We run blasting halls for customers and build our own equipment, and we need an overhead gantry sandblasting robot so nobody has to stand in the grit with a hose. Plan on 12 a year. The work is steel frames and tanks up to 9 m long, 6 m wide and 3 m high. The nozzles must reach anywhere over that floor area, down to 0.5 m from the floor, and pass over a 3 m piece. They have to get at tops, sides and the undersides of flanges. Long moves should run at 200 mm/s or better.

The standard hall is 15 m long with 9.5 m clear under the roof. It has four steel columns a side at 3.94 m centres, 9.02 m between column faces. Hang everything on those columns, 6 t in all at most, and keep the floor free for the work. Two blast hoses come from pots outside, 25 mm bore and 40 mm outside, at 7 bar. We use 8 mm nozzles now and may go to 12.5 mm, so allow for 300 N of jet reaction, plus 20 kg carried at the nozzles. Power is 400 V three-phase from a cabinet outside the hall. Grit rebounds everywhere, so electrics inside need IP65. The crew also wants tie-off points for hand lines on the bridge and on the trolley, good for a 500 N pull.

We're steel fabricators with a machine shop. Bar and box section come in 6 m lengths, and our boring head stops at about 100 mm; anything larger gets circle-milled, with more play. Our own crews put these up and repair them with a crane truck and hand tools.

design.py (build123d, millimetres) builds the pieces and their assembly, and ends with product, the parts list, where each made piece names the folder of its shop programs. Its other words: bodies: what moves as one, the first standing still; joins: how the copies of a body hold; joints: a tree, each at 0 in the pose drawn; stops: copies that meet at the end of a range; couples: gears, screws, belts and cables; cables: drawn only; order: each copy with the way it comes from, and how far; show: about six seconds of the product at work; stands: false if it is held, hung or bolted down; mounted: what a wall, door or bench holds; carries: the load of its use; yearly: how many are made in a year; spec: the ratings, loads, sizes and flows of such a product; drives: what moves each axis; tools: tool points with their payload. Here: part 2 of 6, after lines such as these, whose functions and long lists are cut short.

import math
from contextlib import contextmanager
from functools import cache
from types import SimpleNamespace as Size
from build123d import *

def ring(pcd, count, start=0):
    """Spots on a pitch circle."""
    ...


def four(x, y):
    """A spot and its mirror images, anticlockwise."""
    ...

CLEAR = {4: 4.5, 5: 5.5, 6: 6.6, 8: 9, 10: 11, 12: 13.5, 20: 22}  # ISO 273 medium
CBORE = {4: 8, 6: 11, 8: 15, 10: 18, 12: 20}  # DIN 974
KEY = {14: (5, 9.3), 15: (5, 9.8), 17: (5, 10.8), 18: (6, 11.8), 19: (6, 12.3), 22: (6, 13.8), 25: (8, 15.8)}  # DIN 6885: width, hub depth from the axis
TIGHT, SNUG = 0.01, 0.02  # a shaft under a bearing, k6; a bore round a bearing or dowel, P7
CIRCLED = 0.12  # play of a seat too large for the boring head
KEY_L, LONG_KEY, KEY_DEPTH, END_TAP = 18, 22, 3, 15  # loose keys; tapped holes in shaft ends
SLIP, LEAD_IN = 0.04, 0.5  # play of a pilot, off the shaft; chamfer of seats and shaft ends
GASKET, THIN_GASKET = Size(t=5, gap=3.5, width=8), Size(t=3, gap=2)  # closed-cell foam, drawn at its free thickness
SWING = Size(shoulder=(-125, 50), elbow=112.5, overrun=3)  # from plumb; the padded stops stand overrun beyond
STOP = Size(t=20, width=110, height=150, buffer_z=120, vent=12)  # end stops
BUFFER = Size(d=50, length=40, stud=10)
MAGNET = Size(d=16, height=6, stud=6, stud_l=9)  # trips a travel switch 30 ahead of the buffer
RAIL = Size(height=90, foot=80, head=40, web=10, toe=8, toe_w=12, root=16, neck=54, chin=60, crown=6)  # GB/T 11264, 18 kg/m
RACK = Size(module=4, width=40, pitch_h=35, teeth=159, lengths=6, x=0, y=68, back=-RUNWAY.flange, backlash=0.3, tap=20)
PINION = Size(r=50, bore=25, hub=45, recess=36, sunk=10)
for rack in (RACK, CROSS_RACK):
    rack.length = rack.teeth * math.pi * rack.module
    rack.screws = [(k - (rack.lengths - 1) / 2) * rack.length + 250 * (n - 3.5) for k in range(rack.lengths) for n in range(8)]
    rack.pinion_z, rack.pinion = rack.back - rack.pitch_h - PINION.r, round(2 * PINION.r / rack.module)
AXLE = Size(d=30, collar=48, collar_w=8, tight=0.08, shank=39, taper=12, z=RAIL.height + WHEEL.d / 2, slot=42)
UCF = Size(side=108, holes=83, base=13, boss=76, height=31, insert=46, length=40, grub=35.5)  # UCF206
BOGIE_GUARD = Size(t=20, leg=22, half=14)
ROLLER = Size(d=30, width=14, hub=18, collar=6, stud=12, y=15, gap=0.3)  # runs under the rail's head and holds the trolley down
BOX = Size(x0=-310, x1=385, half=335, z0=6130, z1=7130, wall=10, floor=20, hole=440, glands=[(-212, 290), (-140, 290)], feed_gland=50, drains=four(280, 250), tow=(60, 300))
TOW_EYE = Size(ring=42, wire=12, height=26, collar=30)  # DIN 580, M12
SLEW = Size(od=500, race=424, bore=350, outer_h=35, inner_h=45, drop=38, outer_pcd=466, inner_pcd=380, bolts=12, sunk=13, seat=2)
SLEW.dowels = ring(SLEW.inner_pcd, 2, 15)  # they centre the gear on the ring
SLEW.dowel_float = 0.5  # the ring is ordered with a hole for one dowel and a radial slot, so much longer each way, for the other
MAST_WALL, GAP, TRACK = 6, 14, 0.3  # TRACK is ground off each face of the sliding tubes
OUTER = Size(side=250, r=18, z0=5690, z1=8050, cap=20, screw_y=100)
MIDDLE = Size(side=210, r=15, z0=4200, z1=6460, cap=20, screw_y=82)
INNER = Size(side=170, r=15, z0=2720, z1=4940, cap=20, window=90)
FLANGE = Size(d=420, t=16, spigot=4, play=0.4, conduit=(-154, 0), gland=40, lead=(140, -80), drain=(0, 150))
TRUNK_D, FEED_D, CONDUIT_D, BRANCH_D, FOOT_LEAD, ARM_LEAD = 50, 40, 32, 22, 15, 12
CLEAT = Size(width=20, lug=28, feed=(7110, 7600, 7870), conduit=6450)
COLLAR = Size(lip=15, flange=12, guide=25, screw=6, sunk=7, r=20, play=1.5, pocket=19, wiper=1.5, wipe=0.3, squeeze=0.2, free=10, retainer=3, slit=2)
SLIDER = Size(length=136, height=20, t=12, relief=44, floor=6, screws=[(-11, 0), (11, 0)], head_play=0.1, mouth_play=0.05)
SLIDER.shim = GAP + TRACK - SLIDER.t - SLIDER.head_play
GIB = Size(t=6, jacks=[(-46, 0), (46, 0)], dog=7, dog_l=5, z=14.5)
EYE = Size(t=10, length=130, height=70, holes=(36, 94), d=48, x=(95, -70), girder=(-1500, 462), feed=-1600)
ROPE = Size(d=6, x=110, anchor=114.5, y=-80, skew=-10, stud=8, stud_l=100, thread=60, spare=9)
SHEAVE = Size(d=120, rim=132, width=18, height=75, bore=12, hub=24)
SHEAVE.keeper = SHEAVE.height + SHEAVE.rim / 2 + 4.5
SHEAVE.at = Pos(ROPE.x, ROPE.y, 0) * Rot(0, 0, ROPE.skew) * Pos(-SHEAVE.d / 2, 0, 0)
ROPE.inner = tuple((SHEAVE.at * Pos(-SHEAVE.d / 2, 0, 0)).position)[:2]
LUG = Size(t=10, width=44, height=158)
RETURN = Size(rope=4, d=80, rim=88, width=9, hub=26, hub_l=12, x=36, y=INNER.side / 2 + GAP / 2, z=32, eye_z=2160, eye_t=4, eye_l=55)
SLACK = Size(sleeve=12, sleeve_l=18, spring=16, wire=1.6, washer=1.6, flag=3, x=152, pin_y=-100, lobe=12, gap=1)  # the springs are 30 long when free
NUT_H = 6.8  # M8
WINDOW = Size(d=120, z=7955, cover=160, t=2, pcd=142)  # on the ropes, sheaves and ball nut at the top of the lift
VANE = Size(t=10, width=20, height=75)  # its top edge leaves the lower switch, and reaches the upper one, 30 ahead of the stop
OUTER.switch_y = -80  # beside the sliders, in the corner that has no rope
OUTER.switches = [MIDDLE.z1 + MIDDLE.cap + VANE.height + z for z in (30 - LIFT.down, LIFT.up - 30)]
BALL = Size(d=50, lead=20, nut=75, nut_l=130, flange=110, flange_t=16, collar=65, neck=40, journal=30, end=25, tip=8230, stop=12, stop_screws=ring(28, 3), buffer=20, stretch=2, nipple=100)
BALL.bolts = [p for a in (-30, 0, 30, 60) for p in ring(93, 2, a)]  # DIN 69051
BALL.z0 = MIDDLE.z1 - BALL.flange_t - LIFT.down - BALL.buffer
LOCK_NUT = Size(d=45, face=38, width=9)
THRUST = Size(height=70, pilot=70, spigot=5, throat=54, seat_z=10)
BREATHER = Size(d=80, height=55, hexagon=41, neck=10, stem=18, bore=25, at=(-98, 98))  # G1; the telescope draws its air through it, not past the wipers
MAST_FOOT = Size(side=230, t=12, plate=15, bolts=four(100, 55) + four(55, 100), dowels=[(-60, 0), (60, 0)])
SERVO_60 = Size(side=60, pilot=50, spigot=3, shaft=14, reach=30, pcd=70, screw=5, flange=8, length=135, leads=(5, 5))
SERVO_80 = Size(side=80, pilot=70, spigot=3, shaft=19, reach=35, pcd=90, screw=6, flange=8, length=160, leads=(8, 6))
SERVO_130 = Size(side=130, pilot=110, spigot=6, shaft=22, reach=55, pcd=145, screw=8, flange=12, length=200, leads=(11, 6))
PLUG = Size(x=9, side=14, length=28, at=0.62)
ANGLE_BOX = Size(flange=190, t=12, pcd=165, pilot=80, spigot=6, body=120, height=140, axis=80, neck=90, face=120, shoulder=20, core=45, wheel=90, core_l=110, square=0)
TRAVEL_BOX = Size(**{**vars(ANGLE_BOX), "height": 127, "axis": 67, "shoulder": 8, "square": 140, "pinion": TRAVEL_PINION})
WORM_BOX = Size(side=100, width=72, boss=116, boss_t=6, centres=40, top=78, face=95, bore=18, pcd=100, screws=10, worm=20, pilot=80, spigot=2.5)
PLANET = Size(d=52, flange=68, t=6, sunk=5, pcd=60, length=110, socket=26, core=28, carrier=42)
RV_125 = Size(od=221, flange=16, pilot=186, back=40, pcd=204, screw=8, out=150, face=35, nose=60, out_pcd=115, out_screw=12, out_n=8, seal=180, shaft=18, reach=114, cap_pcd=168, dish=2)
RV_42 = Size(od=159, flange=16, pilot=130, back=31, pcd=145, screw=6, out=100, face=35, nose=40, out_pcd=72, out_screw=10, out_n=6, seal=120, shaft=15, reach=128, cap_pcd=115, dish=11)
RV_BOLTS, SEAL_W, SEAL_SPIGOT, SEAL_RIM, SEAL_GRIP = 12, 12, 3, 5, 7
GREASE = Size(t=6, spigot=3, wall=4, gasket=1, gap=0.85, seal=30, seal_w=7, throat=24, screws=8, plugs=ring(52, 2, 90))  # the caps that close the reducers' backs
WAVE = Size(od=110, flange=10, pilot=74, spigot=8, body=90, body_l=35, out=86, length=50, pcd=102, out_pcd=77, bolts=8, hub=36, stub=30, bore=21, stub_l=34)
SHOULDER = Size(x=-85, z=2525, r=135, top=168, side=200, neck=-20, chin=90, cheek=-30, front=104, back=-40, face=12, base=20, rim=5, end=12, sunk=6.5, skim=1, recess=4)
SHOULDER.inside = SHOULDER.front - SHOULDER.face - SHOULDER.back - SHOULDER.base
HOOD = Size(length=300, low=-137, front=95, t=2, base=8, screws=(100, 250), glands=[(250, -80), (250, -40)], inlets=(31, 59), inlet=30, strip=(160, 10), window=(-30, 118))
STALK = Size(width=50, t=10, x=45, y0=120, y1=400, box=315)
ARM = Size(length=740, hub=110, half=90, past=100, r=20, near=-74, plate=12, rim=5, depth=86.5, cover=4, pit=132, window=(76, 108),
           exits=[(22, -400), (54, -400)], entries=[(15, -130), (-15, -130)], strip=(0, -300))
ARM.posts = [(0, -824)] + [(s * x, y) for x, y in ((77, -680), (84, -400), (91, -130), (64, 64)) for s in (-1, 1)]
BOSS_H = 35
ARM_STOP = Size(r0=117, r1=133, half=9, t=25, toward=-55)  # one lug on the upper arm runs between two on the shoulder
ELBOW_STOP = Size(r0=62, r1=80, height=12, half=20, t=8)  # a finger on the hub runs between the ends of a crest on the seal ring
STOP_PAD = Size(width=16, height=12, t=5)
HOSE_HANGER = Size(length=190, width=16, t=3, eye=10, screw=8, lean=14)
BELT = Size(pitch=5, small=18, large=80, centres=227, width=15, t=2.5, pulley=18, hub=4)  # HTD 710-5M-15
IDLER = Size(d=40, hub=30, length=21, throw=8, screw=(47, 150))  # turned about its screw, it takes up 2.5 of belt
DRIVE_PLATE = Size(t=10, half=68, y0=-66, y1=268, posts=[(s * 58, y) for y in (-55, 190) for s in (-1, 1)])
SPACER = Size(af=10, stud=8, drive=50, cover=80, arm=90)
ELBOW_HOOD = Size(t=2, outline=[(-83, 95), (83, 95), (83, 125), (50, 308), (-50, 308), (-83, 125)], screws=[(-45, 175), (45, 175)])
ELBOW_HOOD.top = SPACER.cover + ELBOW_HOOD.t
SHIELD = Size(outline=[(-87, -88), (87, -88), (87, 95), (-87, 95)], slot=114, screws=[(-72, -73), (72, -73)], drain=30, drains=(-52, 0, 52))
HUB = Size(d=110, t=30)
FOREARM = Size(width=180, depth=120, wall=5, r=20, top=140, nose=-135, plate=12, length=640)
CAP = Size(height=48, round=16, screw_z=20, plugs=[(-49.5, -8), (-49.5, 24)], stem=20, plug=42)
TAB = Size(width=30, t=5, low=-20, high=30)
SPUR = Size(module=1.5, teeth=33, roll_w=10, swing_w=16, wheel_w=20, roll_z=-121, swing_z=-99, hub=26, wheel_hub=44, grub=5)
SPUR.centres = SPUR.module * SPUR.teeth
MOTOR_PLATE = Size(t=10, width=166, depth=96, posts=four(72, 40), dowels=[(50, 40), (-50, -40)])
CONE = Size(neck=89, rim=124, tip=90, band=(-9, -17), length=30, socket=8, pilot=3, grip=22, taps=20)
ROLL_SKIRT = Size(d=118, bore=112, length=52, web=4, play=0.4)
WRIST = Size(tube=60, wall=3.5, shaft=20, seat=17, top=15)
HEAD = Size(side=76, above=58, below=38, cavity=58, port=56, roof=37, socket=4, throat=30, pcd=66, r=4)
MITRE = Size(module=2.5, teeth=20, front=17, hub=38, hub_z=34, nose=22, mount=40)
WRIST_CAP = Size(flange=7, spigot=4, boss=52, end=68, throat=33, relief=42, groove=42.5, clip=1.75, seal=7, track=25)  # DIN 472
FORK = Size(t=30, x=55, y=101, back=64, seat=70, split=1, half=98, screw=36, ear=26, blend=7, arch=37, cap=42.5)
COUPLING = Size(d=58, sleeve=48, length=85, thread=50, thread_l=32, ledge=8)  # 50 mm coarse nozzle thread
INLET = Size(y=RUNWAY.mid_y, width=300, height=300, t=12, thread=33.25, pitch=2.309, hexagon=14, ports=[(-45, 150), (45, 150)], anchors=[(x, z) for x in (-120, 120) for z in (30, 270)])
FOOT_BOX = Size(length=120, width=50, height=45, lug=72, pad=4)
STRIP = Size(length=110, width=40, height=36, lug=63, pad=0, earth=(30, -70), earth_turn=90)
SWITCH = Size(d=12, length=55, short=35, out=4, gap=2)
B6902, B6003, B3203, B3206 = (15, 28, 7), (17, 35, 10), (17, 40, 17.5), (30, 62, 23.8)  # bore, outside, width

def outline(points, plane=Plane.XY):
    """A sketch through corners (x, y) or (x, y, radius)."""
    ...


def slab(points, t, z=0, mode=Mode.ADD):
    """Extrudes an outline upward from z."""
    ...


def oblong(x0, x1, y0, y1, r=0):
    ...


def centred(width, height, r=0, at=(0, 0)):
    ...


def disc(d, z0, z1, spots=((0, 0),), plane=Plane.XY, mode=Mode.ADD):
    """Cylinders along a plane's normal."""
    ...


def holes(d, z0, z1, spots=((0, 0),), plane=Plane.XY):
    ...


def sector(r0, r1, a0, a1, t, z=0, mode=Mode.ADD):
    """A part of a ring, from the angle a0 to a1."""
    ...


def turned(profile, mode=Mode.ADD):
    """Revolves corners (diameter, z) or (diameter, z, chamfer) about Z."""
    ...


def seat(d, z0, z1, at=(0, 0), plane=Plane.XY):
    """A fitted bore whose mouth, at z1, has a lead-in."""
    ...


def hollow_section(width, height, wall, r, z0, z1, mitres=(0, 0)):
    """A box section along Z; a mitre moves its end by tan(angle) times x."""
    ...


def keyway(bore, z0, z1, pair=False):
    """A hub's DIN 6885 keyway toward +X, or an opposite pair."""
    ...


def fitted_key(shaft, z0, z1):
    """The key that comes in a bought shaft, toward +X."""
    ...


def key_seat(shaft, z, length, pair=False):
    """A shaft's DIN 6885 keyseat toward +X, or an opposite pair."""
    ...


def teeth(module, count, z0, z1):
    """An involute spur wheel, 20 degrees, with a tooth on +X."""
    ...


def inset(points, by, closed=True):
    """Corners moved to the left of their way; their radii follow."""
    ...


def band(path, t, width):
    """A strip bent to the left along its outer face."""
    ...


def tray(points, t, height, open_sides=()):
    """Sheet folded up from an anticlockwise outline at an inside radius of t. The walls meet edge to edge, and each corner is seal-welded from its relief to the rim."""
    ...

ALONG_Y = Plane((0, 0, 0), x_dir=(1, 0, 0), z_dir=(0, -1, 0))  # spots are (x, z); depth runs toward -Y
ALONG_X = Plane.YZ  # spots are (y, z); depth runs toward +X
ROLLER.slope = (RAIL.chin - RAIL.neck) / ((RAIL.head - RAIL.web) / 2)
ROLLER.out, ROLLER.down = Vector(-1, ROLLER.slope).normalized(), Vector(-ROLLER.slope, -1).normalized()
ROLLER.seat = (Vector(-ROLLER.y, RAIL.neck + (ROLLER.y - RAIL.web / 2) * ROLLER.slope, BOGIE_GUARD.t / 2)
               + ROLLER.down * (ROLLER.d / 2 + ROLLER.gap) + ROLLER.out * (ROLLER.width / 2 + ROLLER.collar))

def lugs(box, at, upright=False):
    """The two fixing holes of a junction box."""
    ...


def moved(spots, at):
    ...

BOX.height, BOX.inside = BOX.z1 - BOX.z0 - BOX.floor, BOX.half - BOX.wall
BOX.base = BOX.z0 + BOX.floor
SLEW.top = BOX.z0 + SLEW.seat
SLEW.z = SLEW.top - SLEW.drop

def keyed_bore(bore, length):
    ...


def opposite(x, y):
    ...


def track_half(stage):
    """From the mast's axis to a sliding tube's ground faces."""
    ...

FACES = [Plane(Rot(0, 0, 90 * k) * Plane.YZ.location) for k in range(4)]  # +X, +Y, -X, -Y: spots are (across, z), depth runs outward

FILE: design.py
def mast_tube(stage):
    w, length = stage.side / 2, stage.z1 - stage.z0
    with BuildPart() as part:
        hollow_section(stage.side, stage.side, MAST_WALL, stage.r, 0, length)
        if stage is OUTER:
            window = (0, WINDOW.z - stage.z0)
            holes(6, -w, 0, [spot for z in (CLEAT.conduit, *CLEAT.feed) for spot in lugs(CLEAT, (0, z - stage.z0))], ALONG_X)
            holes(SWITCH.d, -w, 0, [(OUTER.switch_y, z - stage.z0) for z in OUTER.switches], ALONG_X)  # M12 x 1
            holes(WINDOW.d, 0, w, [window], ALONG_X)
            holes(5, 0, w, moved(ring(WINDOW.pcd, 4, 45), window), ALONG_X)
        else:
            slab(centred(2 * track_half(stage), 2 * track_half(stage)), length, mode=Mode.INTERSECT)
            size, spot = (10.1, (-RETURN.x, RETURN.z)) if stage is MIDDLE else (8, (RETURN.d / 2 - RETURN.x, RETURN.eye_z))
            for face in FACES[1::2]:
                holes(size, 0, w, [spot], face)
    return part.part


def make_window_cover():
    with BuildPart() as part:
        disc(WINDOW.cover, 0, WINDOW.t)
        holes(CLEAR[5], 0, WINDOW.t, ring(WINDOW.pcd, 4, 45))
    return part.part


def make_outer_tube():
    return mast_tube(OUTER)


def make_middle_tube():
    return mast_tube(MIDDLE)


def make_inner_tube():
    return mast_tube(INNER)


def make_mast_flange():
    height = FLANGE.t + FLANGE.spigot
    with BuildPart() as part:
        disc(FLANGE.d, 0, FLANGE.t)
        disc(SLEW.bore - CIRCLED, FLANGE.t, height)
        slab(centred(OUTER.side + FLANGE.play, OUTER.side + FLANGE.play, OUTER.r), height, mode=Mode.SUBTRACT)  # cut to the tube as measured
        holes(12, 0, height, ring(SLEW.inner_pcd, SLEW.bolts))
        holes(FLANGE.gland, 0, height, [FLANGE.conduit])  # M40 x 1.5
        holes(16, 0, height, opposite(*FLANGE.lead))  # M16 x 1.5
        holes(CLEAR[6], 0, height, opposite(*FLANGE.drain))  # drains, which also hold it on the mill
    return part.part


def make_mast_cap():
    with BuildPart() as part:
        slab(centred(OUTER.side, OUTER.side, OUTER.r), OUTER.cap)
        seat(THRUST.pilot, 0, OUTER.cap)
        holes(10, 0, OUTER.cap, ring(ANGLE_BOX.pcd, 4, 45))
        holes(CLEAR[ROPE.stud], 0, OUTER.cap, opposite(RETURN.x + RETURN.d / 2, RETURN.y))
        holes(INLET.thread, 0, OUTER.cap, [BREATHER.at])  # G1
    return part.part


def collar_screws(stage):
    out = stage.side / 2 + COLLAR.screw
    return four(out, stage.screw_y) + four(stage.screw_y, out)


def mouth_flange(stage):
    side, bore = stage.side + 2 * COLLAR.lip, stage.side - 2 * MAST_WALL
    with BuildPart() as part:
        slab(centred(side, side, COLLAR.r), COLLAR.flange)
        slab(centred(bore, bore, stage.r - MAST_WALL), COLLAR.flange, mode=Mode.SUBTRACT)
        holes(6, 0, COLLAR.flange, collar_screws(stage))
    return part.part


def wiper_screws(stage):
    w = stage.side / 2
    return four(w + 7, 22) + four(22, w + 7) + four(w + 1, w + 1)


def guide_frame(stage, sliding):
    """Bolts under a mouth, with a pocket for a slider and its gib in each side."""
    c, side, bore = COLLAR, stage.side + 2 * COLLAR.lip, sliding.side + 2 * COLLAR.play
    slab(centred(side, side, c.r), c.guide)
    slab(centred(bore, bore, sliding.r - 4), c.guide, mode=Mode.SUBTRACT)
    pocket = (sliding.side + 2 * c.pocket, SLIDER.length + 0.6)
    for size in (pocket, pocket[::-1]):
        slab(centred(*size, 1), c.guide, mode=Mode.SUBTRACT)
    for face in FACES:
        holes(10, 0, side / 2, moved(GIB.jacks, (0, GIB.z)), face)
    holes(CLEAR[6], 0, c.guide, collar_screws(stage))
    holes(CBORE[6], 0, c.sunk, collar_screws(stage))
    holes(5, 0, 14, wiper_screws(stage))


def collar_half(stage, sliding, t, play, seam):
    """One of the two halves that close round the sliding tube under a guide."""
    out, bore, r = stage.side / 2 + COLLAR.lip, track_half(sliding) + play, sliding.r - TRACK + play
    slab([(-out, -seam), (-out, -out, COLLAR.r), (out, -out, COLLAR.r), (out, -seam), (bore, -seam), (bore, -bore, r), (-bore, -bore, r), (-bore, -seam)], t)
    holes(CLEAR[5], 0, t, [(x, y) for x, y in wiper_screws(stage) if y < 0])


def make_outer_mouth():
    return mouth_flange(OUTER)


def make_middle_mouth():
    return mouth_flange(MIDDLE)


def make_outer_guide():
    """It also anchors the hoist ropes, which press it up against the tube's end, and carries their switches."""
    t = COLLAR.guide
    with BuildPart() as part:
        for at in opposite(SLACK.x - 2, (ROPE.y + SLACK.pin_y) / 2):
            slab(centred(2 * SLACK.lobe + 4, abs(ROPE.y - SLACK.pin_y) + 2 * SLACK.lobe, 4, at), t)
        guide_frame(OUTER, MIDDLE)
        holes(ROPE.stud + 0.4, 0, t, opposite(ROPE.anchor, ROPE.y))
        holes(SWITCH.d, 0, t, opposite(SLACK.x, ROPE.y))  # M12 x 1
        holes(8 - SNUG, 0, t, opposite(SLACK.x, SLACK.pin_y))
    return part.part


def make_outer_wiper():
    """A thin lip that stands free of its retainer. It is slit, to come off a rope's spring."""
    with BuildPart() as part:
        collar_half(OUTER, MIDDLE, COLLAR.wiper, -COLLAR.wipe, 0)
        holes(SLACK.spring, 0, COLLAR.wiper, [(ROPE.anchor, ROPE.y)])
        slab(oblong(0, ROPE.anchor, ROPE.y - COLLAR.slit / 2, ROPE.y + COLLAR.slit / 2), COLLAR.wiper, mode=Mode.SUBTRACT)
    return part.part


def make_outer_retainer():
    with BuildPart() as part:
        collar_half(OUTER, MIDDLE, COLLAR.retainer, COLLAR.free, 0.25)
        slab(centred(SLACK.spring + 2, SLACK.spring + 2, 4, (ROPE.anchor, ROPE.y)), COLLAR.retainer, mode=Mode.SUBTRACT)
    return part.part


def make_slack_flag():
    """Rides on a hoist rope's stud. If the rope slackens or breaks, the spring pushes it away from its switch."""
    inner, outer = ROPE.anchor - 8, SLACK.x + 9
    with BuildPart() as part:
        slab([(inner, ROPE.y + 9, 2), (inner, ROPE.y - 9, 2), (SLACK.x - 9, SLACK.pin_y - 9, 2), (outer, SLACK.pin_y - 9, 2), (outer, ROPE.y + 9, 2)], SLACK.flag)
        holes(ROPE.stud + 0.4, 0, SLACK.flag, [(ROPE.anchor, ROPE.y), (SLACK.x, SLACK.pin_y)])
    return part.part


def make_middle_guide():
    with BuildPart() as part:
        guide_frame(MIDDLE, INNER)
    return part.part


def make_middle_wiper():
    with BuildPart() as part:
        collar_half(MIDDLE, INNER, COLLAR.wiper, -COLLAR.wipe, 0)
    return part.part


def make_middle_retainer():
    with BuildPart() as part:
        collar_half(MIDDLE, INNER, COLLAR.retainer, COLLAR.free, 0.25)
    return part.part


def make_hose_eye():
    with BuildPart() as part:
        slab([(0, -EYE.height / 2), (EYE.length, -EYE.height / 2, 30), (EYE.length, EYE.height / 2, 30), (0, EYE.height / 2)], EYE.t)
        holes(EYE.d, 0, EYE.t, [(x, 0) for x in EYE.holes])
    return part.part


def stage_cap(stage):
    w = track_half(stage)
    slab(centred(2 * w, 2 * w, stage.r), stage.cap)
    for face in FACES:
        holes(6, w - 18, w, moved(SLIDER.screws, (0, stage.cap / 2)), face)


def make_middle_cap():
    with BuildPart() as part:
        stage_cap(MIDDLE)
        seat(BALL.nut, MIDDLE.cap, 0)
        holes(CLEAR[10], 0, MIDDLE.cap, BALL.bolts)
        holes(14, 0, MIDDLE.cap, opposite(*ROPE.inner))
        holes(9, 0, MIDDLE.cap, opposite(RETURN.x + RETURN.d / 2, RETURN.y))
    return part.part


def make_inner_cap():
    with BuildPart() as part:
        stage_cap(INNER)
        holes(INNER.window, 0, INNER.cap)
        holes(ROPE.stud, 0, INNER.cap, opposite(*ROPE.inner))
    return part.part


def make_middle_slider():
    """Its back lies on y = 0. The relief between its two lands takes the screws' heads and the tube's weld seam."""
    w, gap, s = SLIDER.length / 2, SLIDER.relief / 2, SLIDER
    with BuildPart() as part:
        slab([(w, 0), (-w, 0), (-w, -s.t), (-gap, -s.t), (-gap, -s.floor, 5), (gap, -s.floor, 5), (gap, -s.t), (w, -s.t)], s.height, -s.height / 2)
        holes(CLEAR[6], 0, s.floor, s.screws, ALONG_Y)
    return part.part


def make_gib():
    with BuildPart() as part:
        slab(centred(SLIDER.length, SLIDER.height, 1), GIB.t)
        holes(6, 0, GIB.t, SLIDER.screws)
        holes(GIB.dog + 0.1, 0, GIB.t, GIB.jacks)
    return part.part


def make_sheave_lug():
    w = LUG.width / 2
    with BuildPart() as part:
        slab([(-w, 0), (w, 0), (w, LUG.height, 12), (-w, LUG.height, 12)], LUG.t)
        holes(CLEAR[6], 0, LUG.t, [(0, SHEAVE.keeper)])  # a screw over the rim keeps the rope in
        holes(SHEAVE.bore + 0.5, 0, LUG.t, [(0, SHEAVE.height)])
    return part.part


def make_switch_vane():
    """Carries the middle tube's ground face on above its cap, for the lift's end switches. It is welded from behind."""
    with BuildPart() as part:
        slab(oblong(-VANE.width / 2, VANE.width / 2, 0, VANE.height), VANE.t)
    return part.part


def make_stop_disc():
    with BuildPart() as part:
        turned([(0, 0), (BALL.collar, 0, 1), (BALL.collar, BALL.stop, 1), (0, BALL.stop)])
        holes(CLEAR[10], 0, BALL.stop, BALL.stop_screws)  # off the axis, so that the nut's drag can't undo them
    return part.part


def make_thrust_housing():
    t, top = THRUST, THRUST.seat_z + B3206[2]
    with BuildPart() as part:
        turned([(t.throat, -t.spigot), (t.pilot - SLIP, -t.spigot, LEAD_IN), (t.pilot - SLIP, 0), (ANGLE_BOX.flange, 0, 1), (ANGLE_BOX.flange, t.height, 1),
                (ANGLE_BOX.pilot, t.height, LEAD_IN), (ANGLE_BOX.pilot, top), (B3206[1] - SNUG, top, LEAD_IN), (B3206[1] - SNUG, t.seat_z), (t.throat, t.seat_z)])
        holes(CLEAR[10], 0, t.height, ring(ANGLE_BOX.pcd, 4, 45))
    return part.part


def make_mast_foot():
    with BuildPart() as part:
        slab(centred(MAST_FOOT.side, MAST_FOOT.side, 12), MAST_FOOT.t)
        holes(CLEAR[12], 0, MAST_FOOT.t, MAST_FOOT.bolts)
        holes(8.1, 0, MAST_FOOT.t, MAST_FOOT.dowels)
    return part.part


# ================================================================ shoulder
def make_shoulder_top():
    with BuildPart() as part:
        slab(centred(MAST_FOOT.side, MAST_FOOT.side, 12), MAST_FOOT.plate)
        holes(12, 0, MAST_FOOT.plate, MAST_FOOT.bolts)
        holes(8 - SNUG, 0, MAST_FOOT.plate, MAST_FOOT.dowels)
    return part.part


SHOULDER_RIM = [(10, SHOULDER.r), (-SHOULDER.r, SHOULDER.r, SHOULDER.r), (-SHOULDER.r, -SHOULDER.r, SHOULDER.r), (SHOULDER.chin, -SHOULDER.r, 15),
                (SHOULDER.side, SHOULDER.cheek)]


def shoulder_plate(t):
    s = SHOULDER
    slab([(0, -s.r), SHOULDER_RIM[3], (s.side, s.cheek), (s.side, s.top), (s.neck, s.top), (s.neck, 0)], t)
    disc(2 * s.r, 0, t)


def make_shoulder_face():
    spots = ring(WORM_BOX.pcd, WORM_BOX.screws)
    with BuildPart() as part:
        shoulder_plate(SHOULDER.face)
        holes(WORM_BOX.boss + 2, 0, SHOULDER.skim)  # faced and bored in one set-up with the reducer's seat
        seat(WORM_BOX.pilot, SHOULDER.recess, SHOULDER.skim)
        holes(CLEAR[6], 0, SHOULDER.face, spots)
        holes(CBORE[6], SHOULDER.face - SHOULDER.sunk, SHOULDER.face, spots)
    return part.part


def make_shoulder_base():
    with BuildPart() as part:
        shoulder_plate(SHOULDER.base)
        holes(RV_125.od + 2, 0, SHOULDER.skim)
        seat(RV_125.pilot + CIRCLED, SHOULDER.base, SHOULDER.skim)
        holes(RV_125.screw, 0, SHOULDER.base, ring(RV_125.pcd, RV_BOLTS))
    return part.part


def make_shoulder_rim():
    with BuildPart() as part:
        band(SHOULDER_RIM, SHOULDER.rim, SHOULDER.inside)
    return part.part


def make_shoulder_neck():
    with BuildPart() as part:
        slab(oblong(0, SHOULDER.top - SHOULDER.r, 0, SHOULDER.inside), SHOULDER.rim)
    return part.part


def make_shoulder_end():
    """The wall between the housing and the blue box; X runs from the back to the front."""
    s = SHOULDER
    with BuildPart() as part:
        slab(oblong(s.back, s.front, HOOD.low, s.top), s.end)
        slab(oblong(s.back + s.base, s.front - s.face + 1, *HOOD.window, 1), s.end, mode=Mode.SUBTRACT)
    return part.part


def make_hood_base():
    low, top = HOOD.low + HOOD.t, SHOULDER.top - HOOD.t
    with BuildPart() as part:
        slab(oblong(0, HOOD.length - HOOD.t, low, top), HOOD.base)
        holes(20, 0, HOOD.base, HOOD.glands)  # M20 x 1.5
        holes(6, 0, HOOD.base, lugs(STRIP, HOOD.strip, True) + moved([(-STRIP.earth[1], STRIP.earth[0])], HOOD.strip))
        for edge, way in ((low, 1), (top, -1)):
            holes(4, -edge, -edge - 13 * way, [(x, HOOD.base / 2) for x in HOOD.screws], ALONG_Y)
    return part.part


HOOD.depth = HOOD.front - SHOULDER.back
HOOD.outline = oblong(-2 * HOOD.t, HOOD.length, -SHOULDER.top, -HOOD.low)


def make_shoulder_hood():
    with BuildPart() as part:
        tray(HOOD.outline, HOOD.t, HOOD.depth, open_sides=[3])
        holes(CLEAR[4], SHOULDER.top, HOOD.low, [(x, HOOD.depth - HOOD.base / 2) for x in HOOD.screws], ALONG_Y)
        holes(20, 0, SHOULDER.top, [(x, HOOD.depth - HOOD.inlet) for x in HOOD.inlets], ALONG_Y)
    return part.part


def make_box_stalk():
    with BuildPart() as part:
        slab(oblong(-STALK.width / 2, STALK.width / 2, STALK.y0, STALK.y1, 4), STALK.t)
        holes(6, 0, STALK.t, lugs(FOOT_BOX, (0, STALK.box), True))
        holes(CONDUIT_D + 2, 0, STALK.t, [(0, STALK.box)])
    return part.part


def make_hose_hanger():
    h = HOSE_HANGER
    with BuildPart() as part:
        slab(oblong(-h.width / 2, h.width / 2, -h.length - h.width / 2, h.width / 2, h.width / 2), h.t)
        holes(CLEAR[6], 0, h.t)
        holes(h.eye, 0, h.t, [(0, -h.length)])
    return part.part


def make_stop_lug():
    with BuildPart() as part:
        sector(ARM_STOP.r0, ARM_STOP.r1, -ARM_STOP.half, ARM_STOP.half, ARM_STOP.t)
    return part.part


def make_stop_pad():
    with BuildPart() as part:
        slab(centred(STOP_PAD.width, STOP_PAD.height, 1), STOP_PAD.t)
    return part.part


def pad_angle(r):
    return math.degrees(math.atan(STOP_PAD.t / r))


def seal_ring(rv, crest=0):
    """Sits on a reducer's flange, under its screws, and carries the lip seal."""
    od, spots, inner = rv.od + SEAL_RIM, ring(rv.pcd, RV_BOLTS), 2 * ELBOW_STOP.r0
    with BuildPart() as part:
        turned([(rv.seal, 0, LEAD_IN), (od, 0, LEAD_IN), (od, rv.flange + crest, LEAD_IN), *[(inner, rv.flange + crest), (inner, rv.flange)] * bool(crest), (rv.seal, rv.flange, 1)])
        if crest:
            sector(rv.seal / 2, od, 90 + ELBOW_STOP.crest, 450 - ELBOW_STOP.crest, crest, rv.flange, Mode.SUBTRACT)
        holes(CLEAR[rv.screw], 0, rv.flange, spots)
        holes(CBORE[rv.screw], SEAL_GRIP, rv.flange + crest, spots)
    return part.part


def make_shoulder_seal_ring():
    return seal_ring(RV_125)


ELBOW_STOP.crest = 180 - SWING.elbow - SWING.overrun - ELBOW_STOP.half - pad_angle(ELBOW_STOP.r1 - STOP_PAD.width)


def make_elbow_seal_ring():
    return seal_ring(RV_42, ELBOW_STOP.height)


def grease_cap(rv):
    """Closes a reducer's grease room at the back, with a lip seal on the input shaft and plugs to fill and drain it."""
    g, od, top = GREASE, rv.pilot - 2, GREASE.t + rv.dish
    spigot, dish = rv.out + 0.1 - SLIP, rv.out - 2 * g.wall
    with BuildPart() as part:
        turned([(g.throat, rv.dish - g.spigot), (dish, rv.dish - g.spigot), (dish, -g.spigot), (spigot, -g.spigot, LEAD_IN), (spigot, 0), (od, 0), (od, g.t, LEAD_IN),
                (rv.out, g.t), (rv.out, top, LEAD_IN), (g.seal, top, LEAD_IN), (g.seal, top - g.seal_w), (g.throat, top - g.seal_w)])
        holes(CLEAR[4], 0, g.t, ring(rv.cap_pcd, g.screws, 22.5))
        holes(6, -g.spigot, top, g.plugs)
    return part.part


def grease_gasket(rv):
    with BuildPart() as part:
        disc(rv.pilot - 2, 0, GREASE.gasket)
        holes(rv.out + 1, 0, GREASE.gasket)
        holes(CLEAR[4], 0, GREASE.gasket, ring(rv.cap_pcd, GREASE.screws, 22.5))
    return part.part


def make_shoulder_grease_cap():
    return grease_cap(RV_125)


def make_elbow_grease_cap():
    return grease_cap(RV_42)


def make_shoulder_grease_gasket():
    return grease_gasket(RV_125)


def make_elbow_grease_gasket():
    return grease_gasket(RV_42)


# ================================================================ upper arm
ARM.end = -ARM.length - ARM.past
ARM.taper = math.asin(ARM.hub / math.hypot(ARM.half, ARM.end)) - math.atan2(ARM.half, -ARM.end)
ARM.crown = ARM.hub * math.tan(math.pi / 4 + ARM.taper / 2)
ARM.outline = [(ARM.crown, ARM.hub, ARM.hub), (-ARM.crown, ARM.hub, ARM.hub), (-ARM.half, ARM.end, ARM.r), (ARM.half, ARM.end, ARM.r)]
ARM_RIM = [(0, ARM.hub), *ARM.outline[1:3], (0, ARM.end)]
ELBOW_AT = (0, -ARM.length)


def make_arm_plate():
    t = ARM.plate
    with BuildPart() as part:
        slab(ARM.outline, t)
        seat(RV_125.nose, 0, t)
        holes(CLEAR[RV_125.out_screw], 0, t, ring(RV_125.out_pcd, RV_125.out_n))
        holes(ARM.pit, 0, t, [ELBOW_AT])
        slab(centred(*ARM.window, 8, (0, BELT.centres - ARM.length + 20)), t, mode=Mode.SUBTRACT)
        holes(6, 0, t, ARM.posts + moved(DRIVE_PLATE.posts + ELBOW_HOOD.screws + SHIELD.screws, ELBOW_AT))
        holes(6, 0, t, lugs(STRIP, ARM.strip, True) + moved([(-STRIP.earth[1], -STRIP.earth[0])], ARM.strip))
        holes(20, 0, t, ARM.exits)  # M20 x 1.5
    return part.part


def make_arm_rim():
    with BuildPart() as part:
        band(ARM_RIM, ARM.rim, ARM.depth)
    return part.part


def make_arm_gasket():
    with BuildPart() as part:
        slab(ARM.outline, GASKET.t)
        slab(inset(ARM.outline, GASKET.width), GASKET.t, mode=Mode.SUBTRACT)
    return part.part


def make_arm_cover():
    with BuildPart() as part:
        slab(ARM.outline, ARM.cover)
        holes(CLEAR[6], 0, ARM.cover, ARM.posts)
        holes(20, 0, ARM.cover, ARM.entries)
    return part.part


def make_elbow_boss():
    od, bore = RV_42.od + SEAL_RIM, RV_42.pilot + CIRCLED
    with BuildPart() as part:
        turned([(bore, 0), (od, 0), (od, BOSS_H, LEAD_IN), (bore, BOSS_H, LEAD_IN)])
        holes(RV_42.screw, BOSS_H - 18, BOSS_H, ring(RV_42.pcd, RV_BOLTS))
        holes(CLEAR[5], 0, BOSS_H, ring(RV_42.pcd, 4, 45))  # they hold it for boring, and the reducer covers them
    return part.part


def servo_seat(servo, t, at):
    """The pilot bore and tapped holes for a servo that stands on the plate's top."""
    seat(servo.pilot, 0, t, at)
    holes(servo.screw, 0, t, moved(ring(servo.pcd, 4, 45), at))


def make_elbow_drive_plate():
    p = DRIVE_PLATE
    with BuildPart() as part:
        slab(oblong(-p.half, p.half, p.y0, p.y1, 10), p.t)
        servo_seat(SERVO_60, p.t, (0, BELT.centres))
        holes(B6902[1] - 4, 0, p.t)
        seat(B6902[1] - SNUG, B6902[2], 0)
        holes(8, 0, p.t, [IDLER.screw])
        holes(CLEAR[6], 0, p.t, p.posts)
    return part.part


def make_elbow_hood():
    """Covers the elbow's motor; it lifts off when the forearm stands crosswise."""
    with BuildPart() as part:
        tray(ELBOW_HOOD.outline, ELBOW_HOOD.t, ELBOW_HOOD.top - GASKET.gap)
        holes(CLEAR[6], 0, ELBOW_HOOD.t, ELBOW_HOOD.screws)
    return part.part


def make_hood_gasket():
    outside = inset(ELBOW_HOOD.outline, (ELBOW_HOOD.t - GASKET.width) / 2)
    with BuildPart() as part:
        slab(outside, GASKET.t)
        slab(inset(outside, GASKET.width), GASKET.t, mode=Mode.SUBTRACT)
    return part.part


SHIELD.notch = oblong(-SHIELD.slot / 2, SHIELD.slot / 2, -SHIELD.slot / 2, 2 * SHIELD.slot, SHIELD.slot / 2)


def make_elbow_shield():
    """Keeps rebounding grit off the elbow's seal; it slides off past the hub, and what gets in falls out below."""
    with BuildPart() as part:
        tray(SHIELD.outline, ELBOW_HOOD.t, ELBOW_HOOD.top, open_sides=[2])
        slab(SHIELD.notch, ELBOW_HOOD.t, mode=Mode.SUBTRACT)
        holes(CLEAR[6], 0, ELBOW_HOOD.t, SHIELD.screws)
        holes(SHIELD.drain, 0, -SHIELD.outline[0][1], [(x, ELBOW_HOOD.top / 3) for x in SHIELD.drains], ALONG_Y)
    return part.part


# ================================================================ forearm (z up the forearm, y toward the upper arm)
def make_elbow_hub():
    with BuildPart() as part:
        turned([(RV_42.nose, 0), (HUB.d, 0), (HUB.d, HUB.t, LEAD_IN), (RV_42.nose, HUB.t, LEAD_IN)])
        holes(RV_42.out_screw, 0, HUB.t, ring(RV_42.out_pcd, RV_42.out_n))
    return part.part


def make_stop_finger():
    with BuildPart() as part:
        sector(HUB.d / 2, ELBOW_STOP.r1, 90 - ELBOW_STOP.half, 90 + ELBOW_STOP.half, ELBOW_STOP.t)
    return part.part

FOREARM.floor, FOREARM.mouth = FOREARM.nose + FOREARM.plate, FOREARM.top - THIN_GASKET.gap


def make_forearm_tube():
    with BuildPart() as part:
        hollow_section(FOREARM.width, FOREARM.depth, FOREARM.wall, FOREARM.r, FOREARM.floor, FOREARM.mouth)
    return part.part


def make_forearm_nose():
    with BuildPart() as part:
        slab(centred(FOREARM.width, FOREARM.depth, FOREARM.r), FOREARM.plate)
        seat(WAVE.pilot, FOREARM.plate, 0)
        holes(4, 0, FOREARM.plate, ring(WAVE.pcd, WAVE.bolts, 22.5))
        holes(6, 0, FOREARM.plate, MOTOR_PLATE.posts)
        holes(8 - SNUG, 0, FOREARM.plate, MOTOR_PLATE.dowels)
    return part.part


def make_cap_tab():
    with BuildPart() as part:
        slab(oblong(-TAB.width / 2, TAB.width / 2, TAB.low, TAB.high, 4), TAB.t)
        holes(5, 0, TAB.t, [(0, CAP.screw_z)])
    return part.part


def make_forearm_cap():
    f = FOREARM
    with BuildPart() as part:
        for less, mode in ((0, Mode.ADD), (f.wall, Mode.SUBTRACT)):
            with BuildPart(mode=mode) as dome:
                slab(centred(f.width - 2 * less, f.depth - 2 * less, f.r - less), CAP.height - less)
                fillet(dome.edges().group_by(Axis.Z)[-1], CAP.round - less)
        holes(CLEAR[5], -f.depth, f.depth, [(0, CAP.screw_z)], ALONG_Y)
        holes(20, CAP.height - f.wall, CAP.height, CAP.plugs)  # M20 x 1.5
    return part.part


def make_cap_gasket():
    outside = centred(FOREARM.width, FOREARM.depth, FOREARM.r)
    with BuildPart() as part:
        slab(outside, THIN_GASKET.t)
        slab(inset(outside, FOREARM.wall), THIN_GASKET.t, mode=Mode.SUBTRACT)
    return part.part


def make_motor_plate():
    p = MOTOR_PLATE
    with BuildPart() as part:
        slab(centred(p.width, p.depth, 8), p.t)
        for at in opposite(SPUR.centres, 0):
            servo_seat(SERVO_60, p.t, at)
        holes(B6902[1] - 4, 0, p.t)
        seat(B6902[1] - SNUG, p.t - B6902[2], p.t)
        holes(8 + SLIP, 0, p.t, p.dowels)
        holes(CLEAR[6], 0, p.t, p.posts)
    return part.part


MOTOR_PLATE.z = FOREARM.floor + SPACER.drive
MOTOR_PLATE.top = MOTOR_PLATE.z + MOTOR_PLATE.t
SPUR.top, SPUR.wheel_l = MOTOR_PLATE.z - 2, FOREARM.nose + WAVE.stub_l - SPUR.roll_z
SPUR.swing_l = MOTOR_PLATE.top - B6902[2] - SPUR.swing_z


def motor_pinion(width, z):
    length = SPUR.top - z
    with BuildPart() as part:
        teeth(SPUR.module, SPUR.teeth, 0, width)
        disc(SPUR.hub, width, length)
        keyed_bore(SERVO_60.shaft, length)
        holes(4, 0, -SPUR.hub, [(0, length - SPUR.grub)], ALONG_X)
    return part.part


def make_roll_pinion():
    return motor_pinion(SPUR.roll_w, SPUR.roll_z)


def make_roll_wheel():
    with BuildPart() as part:
        teeth(SPUR.module, SPUR.teeth, 0, SPUR.roll_w)
        disc(SPUR.wheel_hub, SPUR.roll_w, SPUR.wheel_l)
        seat(WAVE.stub, SPUR.wheel_l, 0)
        holes(4, 0, -SPUR.wheel_hub, [(0, SPUR.wheel_l - SPUR.grub)], ALONG_X)
    return part.part


def make_swing_pinion():
    return motor_pinion(SPUR.swing_w, SPUR.swing_z)


def make_swing_wheel():
    with BuildPart() as part:
        teeth(SPUR.module, SPUR.teeth, 0, SPUR.wheel_w)
        keyed_bore(WRIST.top, SPUR.wheel_w)
    return part.part


def make_shaft_sleeve():
    length = SPUR.swing_l - SPUR.wheel_w
    with BuildPart() as part:
        turned([(WRIST.top + 0.2, 0), (WRIST.top + 4, 0), (WRIST.top + 4, length), (WRIST.top + 0.2, length)])
    return part.part


# ================================================================ wrist
def make_roll_skirt():
    """Hangs from the roll unit's fixed flange, over its seal, and opens toward the wrist."""
    s, web = ROLL_SKIRT, -WAVE.flange - ROLL_SKIRT.web
    with BuildPart() as part:
        turned([(s.bore, -s.length), (s.d, -s.length, LEAD_IN), (s.d, -s.play), (WAVE.od + s.play, -s.play, LEAD_IN), (WAVE.od + s.play, -WAVE.flange),
                (WAVE.body + s.play, -WAVE.flange), (WAVE.body + s.play, web), (s.bore, web)])
        holes(CLEAR[4], web, -WAVE.flange, ring(WAVE.pcd, WAVE.bolts, 22.5))
    return part.part


def make_wrist_cone():
    """Bolts to the roll unit's output at z = 0; its sloped top sheds grit from under the skirt."""
    c, spots, ledge = CONE, ring(WAVE.out_pcd, WAVE.bolts), -PLANET.sunk - PLANET.t
    with BuildPart() as part:
        turned([(PLANET.d, c.socket - c.length), (WRIST.tube + 0.2, c.socket - c.length), (WRIST.tube + 0.2, -c.length), (c.tip, -c.length), (c.rim, c.band[1]),
                (c.rim, c.band[0]), (c.neck, c.pilot), (WAVE.out, c.pilot, LEAD_IN), (WAVE.out, 0),
                (PLANET.flange + 1, 0), (PLANET.flange + 1, ledge), (PLANET.d, ledge, LEAD_IN)])
        holes(4, -c.taps, ledge, ring(PLANET.pcd, WAVE.bolts, 22.5))
        holes(CLEAR[4], -c.length, 0, spots)
        holes(CBORE[4], -c.length, -c.grip, spots)
    return part.part


WRIST.z1 = FOREARM.nose - WAVE.length - CONE.length + CONE.socket
WRIST.z0 = -FOREARM.length + HEAD.above - HEAD.socket


def make_wrist_tube():
    with BuildPart() as part:
        disc(WRIST.tube, WRIST.z0, WRIST.z1)
        holes(WRIST.tube - 2 * WRIST.wall, WRIST.z0, WRIST.z1)
    return part.part


def make_wrist_head():
    """The case of the mitre gears, about the point where their axes cross."""
    h, w = HEAD, HEAD.side / 2
    with BuildPart() as part:
        slab([(-w, -w, h.r), (w, -w, h.r), (w, w, w), (-w, w, w)], h.above + h.below, -h.below)
        seat(h.cavity, h.roof, -h.below)
        seat(B6003[1] - SNUG, MITRE.mount + B6003[2], h.roof)
        holes(h.throat, h.roof, h.above)
        holes(WRIST.tube + 0.2, h.above - h.socket, h.above)
        seat(h.port, 0, w, plane=ALONG_Y)
        holes(5, w - 13, w, ring(h.pcd, 4, 45), ALONG_Y)
    return part.part


def make_wrist_cap():
    c, face, clip = WRIST_CAP, HEAD.side / 2, MITRE.mount + B3203[2]
    with BuildPart() as part:
        turned([(c.relief, face - c.spigot), (HEAD.port - SLIP, face - c.spigot, LEAD_IN), (HEAD.port - SLIP, face), (HEAD.side, face), (HEAD.side, face + c.flange),
                (c.boss, face + c.flange), (c.boss, c.end, 1), (B3203[1], c.end, LEAD_IN), (B3203[1], MITRE.mount), (c.throat, MITRE.mount),
                (c.throat, face - 2), (c.relief, face - 2)])
        holes(c.groove, clip, clip + c.clip + 0.1)
        holes(CLEAR[5], face, face + c.flange, ring(HEAD.pcd, 4, 45))
    return part.part


PLANET.z = FOREARM.nose - WAVE.length - PLANET.sunk
PLANET.keys = (PLANET.z - PLANET.socket / 2, SPUR.swing_z + SPUR.wheel_w / 2)
WRIST.shoulder = FOREARM.length + PLANET.z - PLANET.length - 1
WRIST.end = WRIST.shoulder + PLANET.socket
WRIST.keys = (MITRE.front + 2.5 + KEY_L / 2, WRIST.shoulder + PLANET.socket / 2)
FORK.face = FORK.y - FORK.split
FORK.key = (FORK.seat + FORK.face) / 2


def make_quill_shaft():
    """Runs through the hollow roll unit, from the swing wheel to the wrist gearbox."""
    d, low, end = WRIST.top, PLANET.z - PLANET.socket + 1, MOTOR_PLATE.top - 0.5
    with BuildPart() as part:
        turned([(0, low), (d - 0.02, low, LEAD_IN), (d - 0.02, PLANET.z + 1), (WRIST.shaft, PLANET.z + 1), (WRIST.shaft, SPUR.swing_z),
                (d - TIGHT, SPUR.swing_z), (d - TIGHT, end, LEAD_IN), (0, end)])  # g6 and clamped, so that the motor plate lifts off by hand
        holes(5, end - END_TAP, end)
        for z in PLANET.keys:
            key_seat(d, z, KEY_L)
    return part.part


def make_wrist_shaft():
    """Runs from the mitre gear up to the wrist gearbox. From here to the fork each hub has two keys: under 95 MPa at the rated torque."""
    w, low, collar = WRIST, MITRE.front + 0.5, MITRE.mount + B6003[2]
    with BuildPart() as part:
        turned([(0, low), (w.seat + TIGHT, low, LEAD_IN), (w.seat + TIGHT, collar), (w.shaft, collar), (w.shaft, w.shoulder),
                (w.top - 0.02, w.shoulder), (w.top - 0.02, w.end, LEAD_IN), (0, w.end)])
        holes(5, low, low + END_TAP)
        key_seat(w.seat, w.keys[0], KEY_L, pair=True)
        key_seat(w.top, w.keys[1], LONG_KEY, pair=True)
    return part.part


def make_swing_shaft():
    d, low, collar, end = WRIST.seat, MITRE.front + 0.5, MITRE.mount + B3203[2], FORK.face - 0.5
    with BuildPart() as part:
        turned([(0, low), (d + TIGHT, low, LEAD_IN), (d + TIGHT, collar), (WRIST_CAP.track, collar), (WRIST_CAP.track, FORK.seat, 1), (d - 0.02, FORK.seat), (d - 0.02, end, LEAD_IN), (0, end)])
        holes(5, low, low + END_TAP)
        holes(5, end - END_TAP, end)
        key_seat(d, WRIST.keys[0], KEY_L, pair=True)
        key_seat(d, FORK.key, LONG_KEY, pair=True)
    return part.part


def make_nozzle_fork():
    """Y runs along the swing shaft, Z along the jets."""
    f, (key_w, key_d) = FORK, KEY[WRIST.seat]
    half = [(30, f.seat, f.blend), (38, f.back), (f.half, f.back, 12), (f.half, f.face)]
    with BuildPart() as part:
        slab(half + [(-x, *rest) for x, *rest in half[::-1]], f.t)
        holes(COUPLING.d, 0, f.t, [(-f.x, f.y), (f.x, f.y)])
        holes(WRIST.seat, -f.face, -f.seat, [(0, f.t / 2)], ALONG_Y)
        slab(oblong(-key_d, key_d, f.seat, f.face), key_w, (f.t - key_w) / 2, Mode.SUBTRACT)
        holes(6, -f.face, 20 - f.face, [(s * f.x + e * f.screw, f.t / 2) for s in (-1, 1) for e in (-1, 1)], ALONG_Y)
    return part.part


def make_nozzle_clamp():
    f = FORK
    with BuildPart() as part:
        disc(2 * f.arch, 0, f.t)
        slab(oblong(-f.cap, f.cap, f.split, f.ear), f.t)
        slab(oblong(-f.cap, f.cap, -f.arch, f.split), f.t, mode=Mode.SUBTRACT)
        fillet([e for e in part.edges().filter_by(Axis.Z) if abs(e.center().X) < f.screw and abs(e.center().Y - f.ear) < 0.1], f.blend)
        holes(COUPLING.d, 0, f.t)
        holes(CLEAR[6], -f.ear, 0, [(-f.screw, f.t / 2), (f.screw, f.t / 2)], ALONG_Y)
    return part.part


# ================================================================ bought parts
def hexagon(af, z0, z1, mode=Mode.ADD):
    slab(ring(af / math.cos(math.pi / 6), 6), z1 - z0, z0, mode)


def make_cap_screw(d, length):
    head, socket = {4: (7, 3), 5: (8.5, 4), 6: (10, 5), 8: (13, 6), 10: (16, 8), 12: (18, 10)}[d]
    with BuildPart() as part:
        turned([(0, -length), (d, -length), (d, 0), (head, 0), (head, d), (0, d)])
        hexagon(socket, 0.45 * d, d, Mode.SUBTRACT)
    return part.part


def make_bolt(d, length):
    af, height = {8: (13, 5.3), 10: (16, 6.4), 12: (18, 7.5)}[d]
    with BuildPart() as part:
        disc(d, -length, 0)
        hexagon(af, 0, height)
    return part.part


def make_button_screw(d, length):
    head, height, socket = {4: (7.6, 2.2, 2.5), 5: (9.5, 2.75, 3), 6: (10.5, 3.3, 4), 8: (14, 4.4, 5), 10: (17.5, 5.5, 6)}[d]
    with BuildPart() as part:
        turned([(0, -length), (d, -length), (d, 0), (head, 0), (0.92 * head, 0.4 * height), (0.5 * head, height), (0, height)])
        hexagon(socket, 0.4 * height, height, Mode.SUBTRACT)
    return part.part


def make_set_screw(d, length):
    with BuildPart() as part:
        turned([(0, -length), (d, -length, 0.5), (d, 0), (0, 0)])
        hexagon(d / 2, -d / 2, 0, Mode.SUBTRACT)
    return part.part


def make_nut(d, thin=False):
    af, height = ({12: (17, 4), 20: (24, 3)} if thin else {6: (10, 5.2), 8: (13, NUT_H), 12: (18, 10.8)})[d]
    with BuildPart() as part:
        hexagon(af, 0, height)
        holes(d, 0, height)
    return part.part


def make_plain_ring(bore, outside, width):
    """Washers, sleeves, rollers and lip seals."""
    with BuildPart() as part:
        turned([(bore, 0), (outside, 0), (outside, width), (bore, width)])
    return part.part


def make_lock_nut():
    n = LOCK_NUT
    with BuildPart() as part:
        turned([(BALL.journal, 0), (n.face, 0), (n.d, 2), (n.d, n.width), (BALL.journal, n.width)])
        for at in ring(n.d, 4):
            slab(centred(5, 5, 0, at), n.width, mode=Mode.SUBTRACT)
    return part.part


def make_bearing_ring(bearing, outer):
    bore, outside, width = bearing
    race = bore + 0.32 * (outside - bore)
    return make_plain_ring(race + 0.1, outside, width) if outer else make_plain_ring(bore, race, width)


def make_key(length):
    """DIN 6885 A, 5 x 5; it lies along Y on z = 0."""
    with BuildPart() as part:
        slab(centred(5, length, 2.5), 5)
    return part.part


def make_rail(length):
    r = RAIL
    half = [(r.foot / 2, 0), (r.foot / 2, r.toe), (r.foot / 2 - r.toe_w, r.toe), (r.web / 2, r.root), (r.web / 2, r.neck), (r.head / 2, r.chin), (r.head / 2, r.height, r.crown)]
    with BuildPart() as part:
        extrude(outline(half + [(-y, *rest) for y, *rest in half[::-1]], Plane.YZ), length / 2, both=True)
    return part.part


def make_rack(rack):
    """Along X with its back on z = 0 and a tooth gap at x = 0. Its lengths butt in tooth gaps, and are drawn as one"""
    m, flank, w = rack.module, math.tan(math.radians(20)), rack.width / 2
    pitch, tip, root = math.pi * m, rack.pitch_h + m, rack.pitch_h - 1.25 * m
    gaps, gap = rack.teeth * rack.lengths // 2, pitch / 4 + rack.backlash / 2
    wide, narrow, end = gap + m * flank, gap - 1.25 * m * flank, gaps * pitch
    top = [(k * pitch + x, z) for k in range(gaps, -gaps - 1, -1) for x, z in ((wide, tip), (narrow, root), (-narrow, root), (-wide, tip))]
    with BuildPart() as part:
        section = Face(Wire.make_polygon([(x, 0, z) for x, z in [(-end, 0), (end, 0), (end, root), *top[2:-2], (-end, root)]]))
        extrude(Pos(0, -w, 0) * section, rack.width, dir=(0, 1, 0), clean=False)
        if rack is RACK:
            holes(10, 0, rack.tap, [(x, 0) for x in rack.screws])
        else:
            holes(CLEAR[8], -w, w, [(x, rack.hole_z) for x in rack.screws], ALONG_Y)
            holes(CBORE[8], w - rack.sunk, w, [(x, rack.hole_z) for x in rack.screws], ALONG_Y)
    return part.part


def make_roller_stud():
    top = ROLLER.collar + ROLLER.width
    with BuildPart() as part:
        turned([(0, -BOGIE_GUARD.leg), (ROLLER.stud, -BOGIE_GUARD.leg, 1), (ROLLER.stud, 0), (ROLLER.hub + 4, 0), (ROLLER.hub + 4, ROLLER.collar - 0.1),
                (ROLLER.hub, ROLLER.collar - 0.1), (ROLLER.hub, top), (0, top)])
        hexagon(6, top - 5, top, Mode.SUBTRACT)
    return part.part


def make_buffer():
    with BuildPart() as part:
        turned([(0, -STOP.t), (BUFFER.stud, -STOP.t), (BUFFER.stud, 0), (BUFFER.d, 0), (BUFFER.d, BUFFER.length, 4), (0, BUFFER.length)])
    return part.part


def make_switch_magnet():
    with BuildPart() as part:
        disc(MAGNET.stud, -MAGNET.stud_l, 0)
        disc(MAGNET.d, 0, MAGNET.height)
    return part.part


def make_tow_eye():
    e = TOW_EYE
    with BuildPart() as part:
        turned([(0, -BOX.floor), (12, -BOX.floor), (12, 0), (e.collar, 0), (e.collar, 8, 2), (0, 8)])
        with BuildPart() as eye:
            with Locations(Pos(0, 0, e.height) * Rot(0, 90, 0)):
                Torus(e.ring / 2, e.wire / 2)
            split(eye.part, bisect_by=Plane.XY.offset(1))
    return part.part


def make_flange_bearing():
    with BuildPart() as part:
        slab(centred(UCF.side, UCF.side, 12), UCF.base)
        turned([(0, 0), (UCF.boss, 0), (UCF.boss, UCF.height, 5), (0, UCF.height)])
        holes(UCF.insert + 0.1, 0, UCF.height)
        holes(12, 0, UCF.base, four(UCF.holes / 2, UCF.holes / 2))
    return part.part


def make_flange_bearing_insert():
    with BuildPart() as part:
        add(make_plain_ring(AXLE.d, UCF.insert, UCF.length))
        holes(6, 0, UCF.insert, [(0, UCF.grub)], ALONG_X)
    return part.part


def make_circlip():
    with BuildPart() as part:
        add(make_plain_ring(35, WRIST_CAP.groove, WRIST_CAP.clip))
        slab(oblong(0, WRIST_CAP.groove, -6, 6), WRIST_CAP.clip, mode=Mode.SUBTRACT)
    return part.part


def make_servo(s):
    """Flange on z = 0, then stator, brake and encoder; the two angled plugs stand on +Y."""
    w, cut = s.side / 2, s.side / 2 - s.pcd / 2 / math.sqrt(2)
    c = 2 * cut + 1.4 * s.screw + 1
    barrel = [(w, c - w), (w, w - c), (w - c, w), (c - w, w), (-w, w - c), (-w, c - w), (c - w, -w), (w - c, -w)]
    with BuildPart() as part:
        slab(centred(s.side, s.side, 4), s.flange)
        disc(s.pilot - SLIP, -s.spigot, 0)
        slab(barrel, 0.8 * s.length)
        turned([(0, 0), (0.85 * s.side, 0), (0.85 * s.side, s.length, 3), (0, s.length)])
        for x in (-PLUG.x, PLUG.x):
            slab(centred(PLUG.side, PLUG.side, 0, (x, w + PLUG.side / 2)), PLUG.length, PLUG.at * s.length - PLUG.length)
        holes(s.shaft + 0.1, -s.spigot, 0.75 * s.length)
        holes(0.48 * s.side + 1, s.flange + 4, 0.5 * s.length + 1)
        holes(CLEAR[s.screw], 0, s.flange, ring(s.pcd, 4, 45))
    return part.part


def make_servo_rotor(s):
    with BuildPart() as part:
        disc(s.shaft, -s.reach, 0.75 * s.length - 0.1)
        disc(0.48 * s.side, s.flange + 5, 0.5 * s.length)
        fitted_key(s.shaft, 2 - s.reach, -s.reach / 3)
        holes(5, -s.reach, END_TAP - s.reach)
    return part.part


def motor_socket(s, plane):
    """A gearbox's face for a servo, with room for the input sleeve."""
    holes(s.pilot, -s.spigot - 1, 0, plane=plane)
    holes(s.shaft + 8, -s.reach, 0, plane=plane)
    holes(s.shaft + 12.1, -s.reach - 5.1, -s.spigot - 1.9, plane=plane)
    holes(s.screw, -2.5 * s.screw, 0, ring(s.pcd, 4, 45), plane)


def make_input_sleeve(s):
    """A gearbox's keyed input, in the servo's coordinates."""
    with BuildPart() as part:
        disc(s.shaft + 12, -s.reach - 5, -s.spigot - 2)
        holes(s.shaft, -s.reach - 1, 0)
        keyway(s.shaft, -s.reach - 1, 0)
    return part.part


ANGLE_INPUT, TRAVEL_INPUT = (Plane((g.face, 0, g.axis), x_dir=(0, 0, -1), z_dir=(1, 0, 0)) for g in (ANGLE_BOX, TRAVEL_BOX))
WORM_INPUT = Plane((WORM_BOX.face, WORM_BOX.centres, -WORM_BOX.boss_t - WORM_BOX.width / 2), x_dir=(0, 0, 1), z_dir=(1, 0, 0))


def gearbox_case(g, screw):
    turned([(0, -g.spigot), (g.pilot - SLIP, -g.spigot, LEAD_IN), (g.pilot - SLIP, 0), (g.flange, 0), (g.flange, g.t), (g.body, g.t), (g.body, g.height, 2), (0, g.height)])
    holes(CLEAR[screw], 0, g.t, ring(g.pcd, 4, 45))


def make_angle_gearbox(g, motor):
    with BuildPart() as part:
        gearbox_case(g, 10)
        if g.square:
            slab(centred(g.square, g.square), g.height + g.spigot, -g.spigot, Mode.INTERSECT)
        disc(g.neck, -g.face, 0, plane=motor)
        extrude(outline(centred(SERVO_130.side, SERVO_130.side, 4), motor), 24, dir=(-1, 0, 0))
        motor_socket(SERVO_130, motor)
        holes(g.core + 0.1, -g.spigot, g.core_l + 0.1)
        holes(g.wheel + 0.1, 9.9, 50.1)
        holes(12.1, -g.face, 0, plane=motor)
    return part.part


def make_angle_input():
    with BuildPart() as part:
        add(make_input_sleeve(SERVO_130))
        disc(12, ANGLE_BOX.core / 2 + 0.5 - ANGLE_BOX.face, -SERVO_130.reach - 4)
    return part.part


def make_gearbox_output(g):
    end = g.pinion.sunk - g.pinion.length - g.shoulder + 0.5
    with BuildPart() as part:
        turned([(0, end), (PINION.bore, end, LEAD_IN), (PINION.bore, -g.shoulder), (g.core, -g.shoulder), (g.core, g.core_l), (0, g.core_l)])
        disc(g.wheel, 10, 50)
        fitted_key(PINION.bore, end + 3, -g.shoulder - 3)
        holes(10, end, end + 26)
    return part.part


def make_hollow_output():
    g = ANGLE_BOX
    with BuildPart() as part:
        disc(g.core, -g.spigot, g.core_l)
        disc(g.wheel, 10, 50)
        holes(BALL.end, -g.spigot, g.core_l)
        keyway(BALL.end, -g.spigot, g.core_l)
    return part.part


def make_inline_gearbox(g):
    with BuildPart() as part:
        gearbox_case(g, 8)
        motor_socket(SERVO_80, Plane.XY.offset(g.height))
        holes(g.core + 0.1, -g.spigot, g.core_l + 0.5)
        holes(g.wheel + 0.1, 9.9, 50.1)
    return part.part


def make_wrist_gearbox():
    """Hangs from its flange, whose top is z = 0."""
    g = PLANET
    with BuildPart() as part:
        turned([(g.core + 0.1, -g.length), (g.d - SLIP, -g.length, 1), (g.d - SLIP, -g.t), (g.flange, -g.t), (g.flange, 0), (g.core + 0.1, 0)])
        holes(g.carrier + 0.1, g.socket - g.length - 0.1, 0.1 - g.socket)
        holes(CLEAR[4], -g.t, 0, ring(g.pcd, WAVE.bolts, 22.5))
    return part.part


def make_wrist_gearbox_socket():
    """Its keyed input, and turned over its output."""
    g = PLANET
    with BuildPart() as part:
        disc(g.core, -g.socket, 0)
        disc(g.carrier, 0.05 - g.length / 2, -g.socket)
        holes(WRIST.top, -g.socket, 0)
        keyway(WRIST.top, -g.socket, 0, pair=True)
    return part.part


def make_worm_gearbox():
    """Its output flange lies on z = 0, the case below."""
    g, low = WORM_BOX, -WORM_BOX.boss_t - WORM_BOX.width
    with BuildPart() as part:
        turned([(0, -g.boss_t - 10), (g.boss, -g.boss_t - 10), (g.boss, 0), (g.pilot - SLIP, 0), (g.pilot - SLIP, g.spigot, LEAD_IN), (0, g.spigot)])
        slab(oblong(-g.side / 2, g.side / 2, -g.side / 2, g.top, 10), g.width, low)
        disc(60, -g.face, 0, plane=WORM_INPUT)
        extrude(outline(centred(SERVO_80.side, SERVO_80.side, 4), WORM_INPUT), 18, dir=(-1, 0, 0))
        motor_socket(SERVO_80, WORM_INPUT)
        holes(g.worm + 0.1, -g.face - 30.1, 0, plane=WORM_INPUT)
        holes(2 * g.centres - g.worm - 0.9, low, -g.boss_t)
        holes(6, -14, 0, ring(g.pcd, g.screws))
    return part.part


def make_worm():
    with BuildPart() as part:
        add(make_input_sleeve(SERVO_80))
        disc(WORM_BOX.worm, -WORM_BOX.face - 30, -SERVO_80.reach - 4)
    return part.part
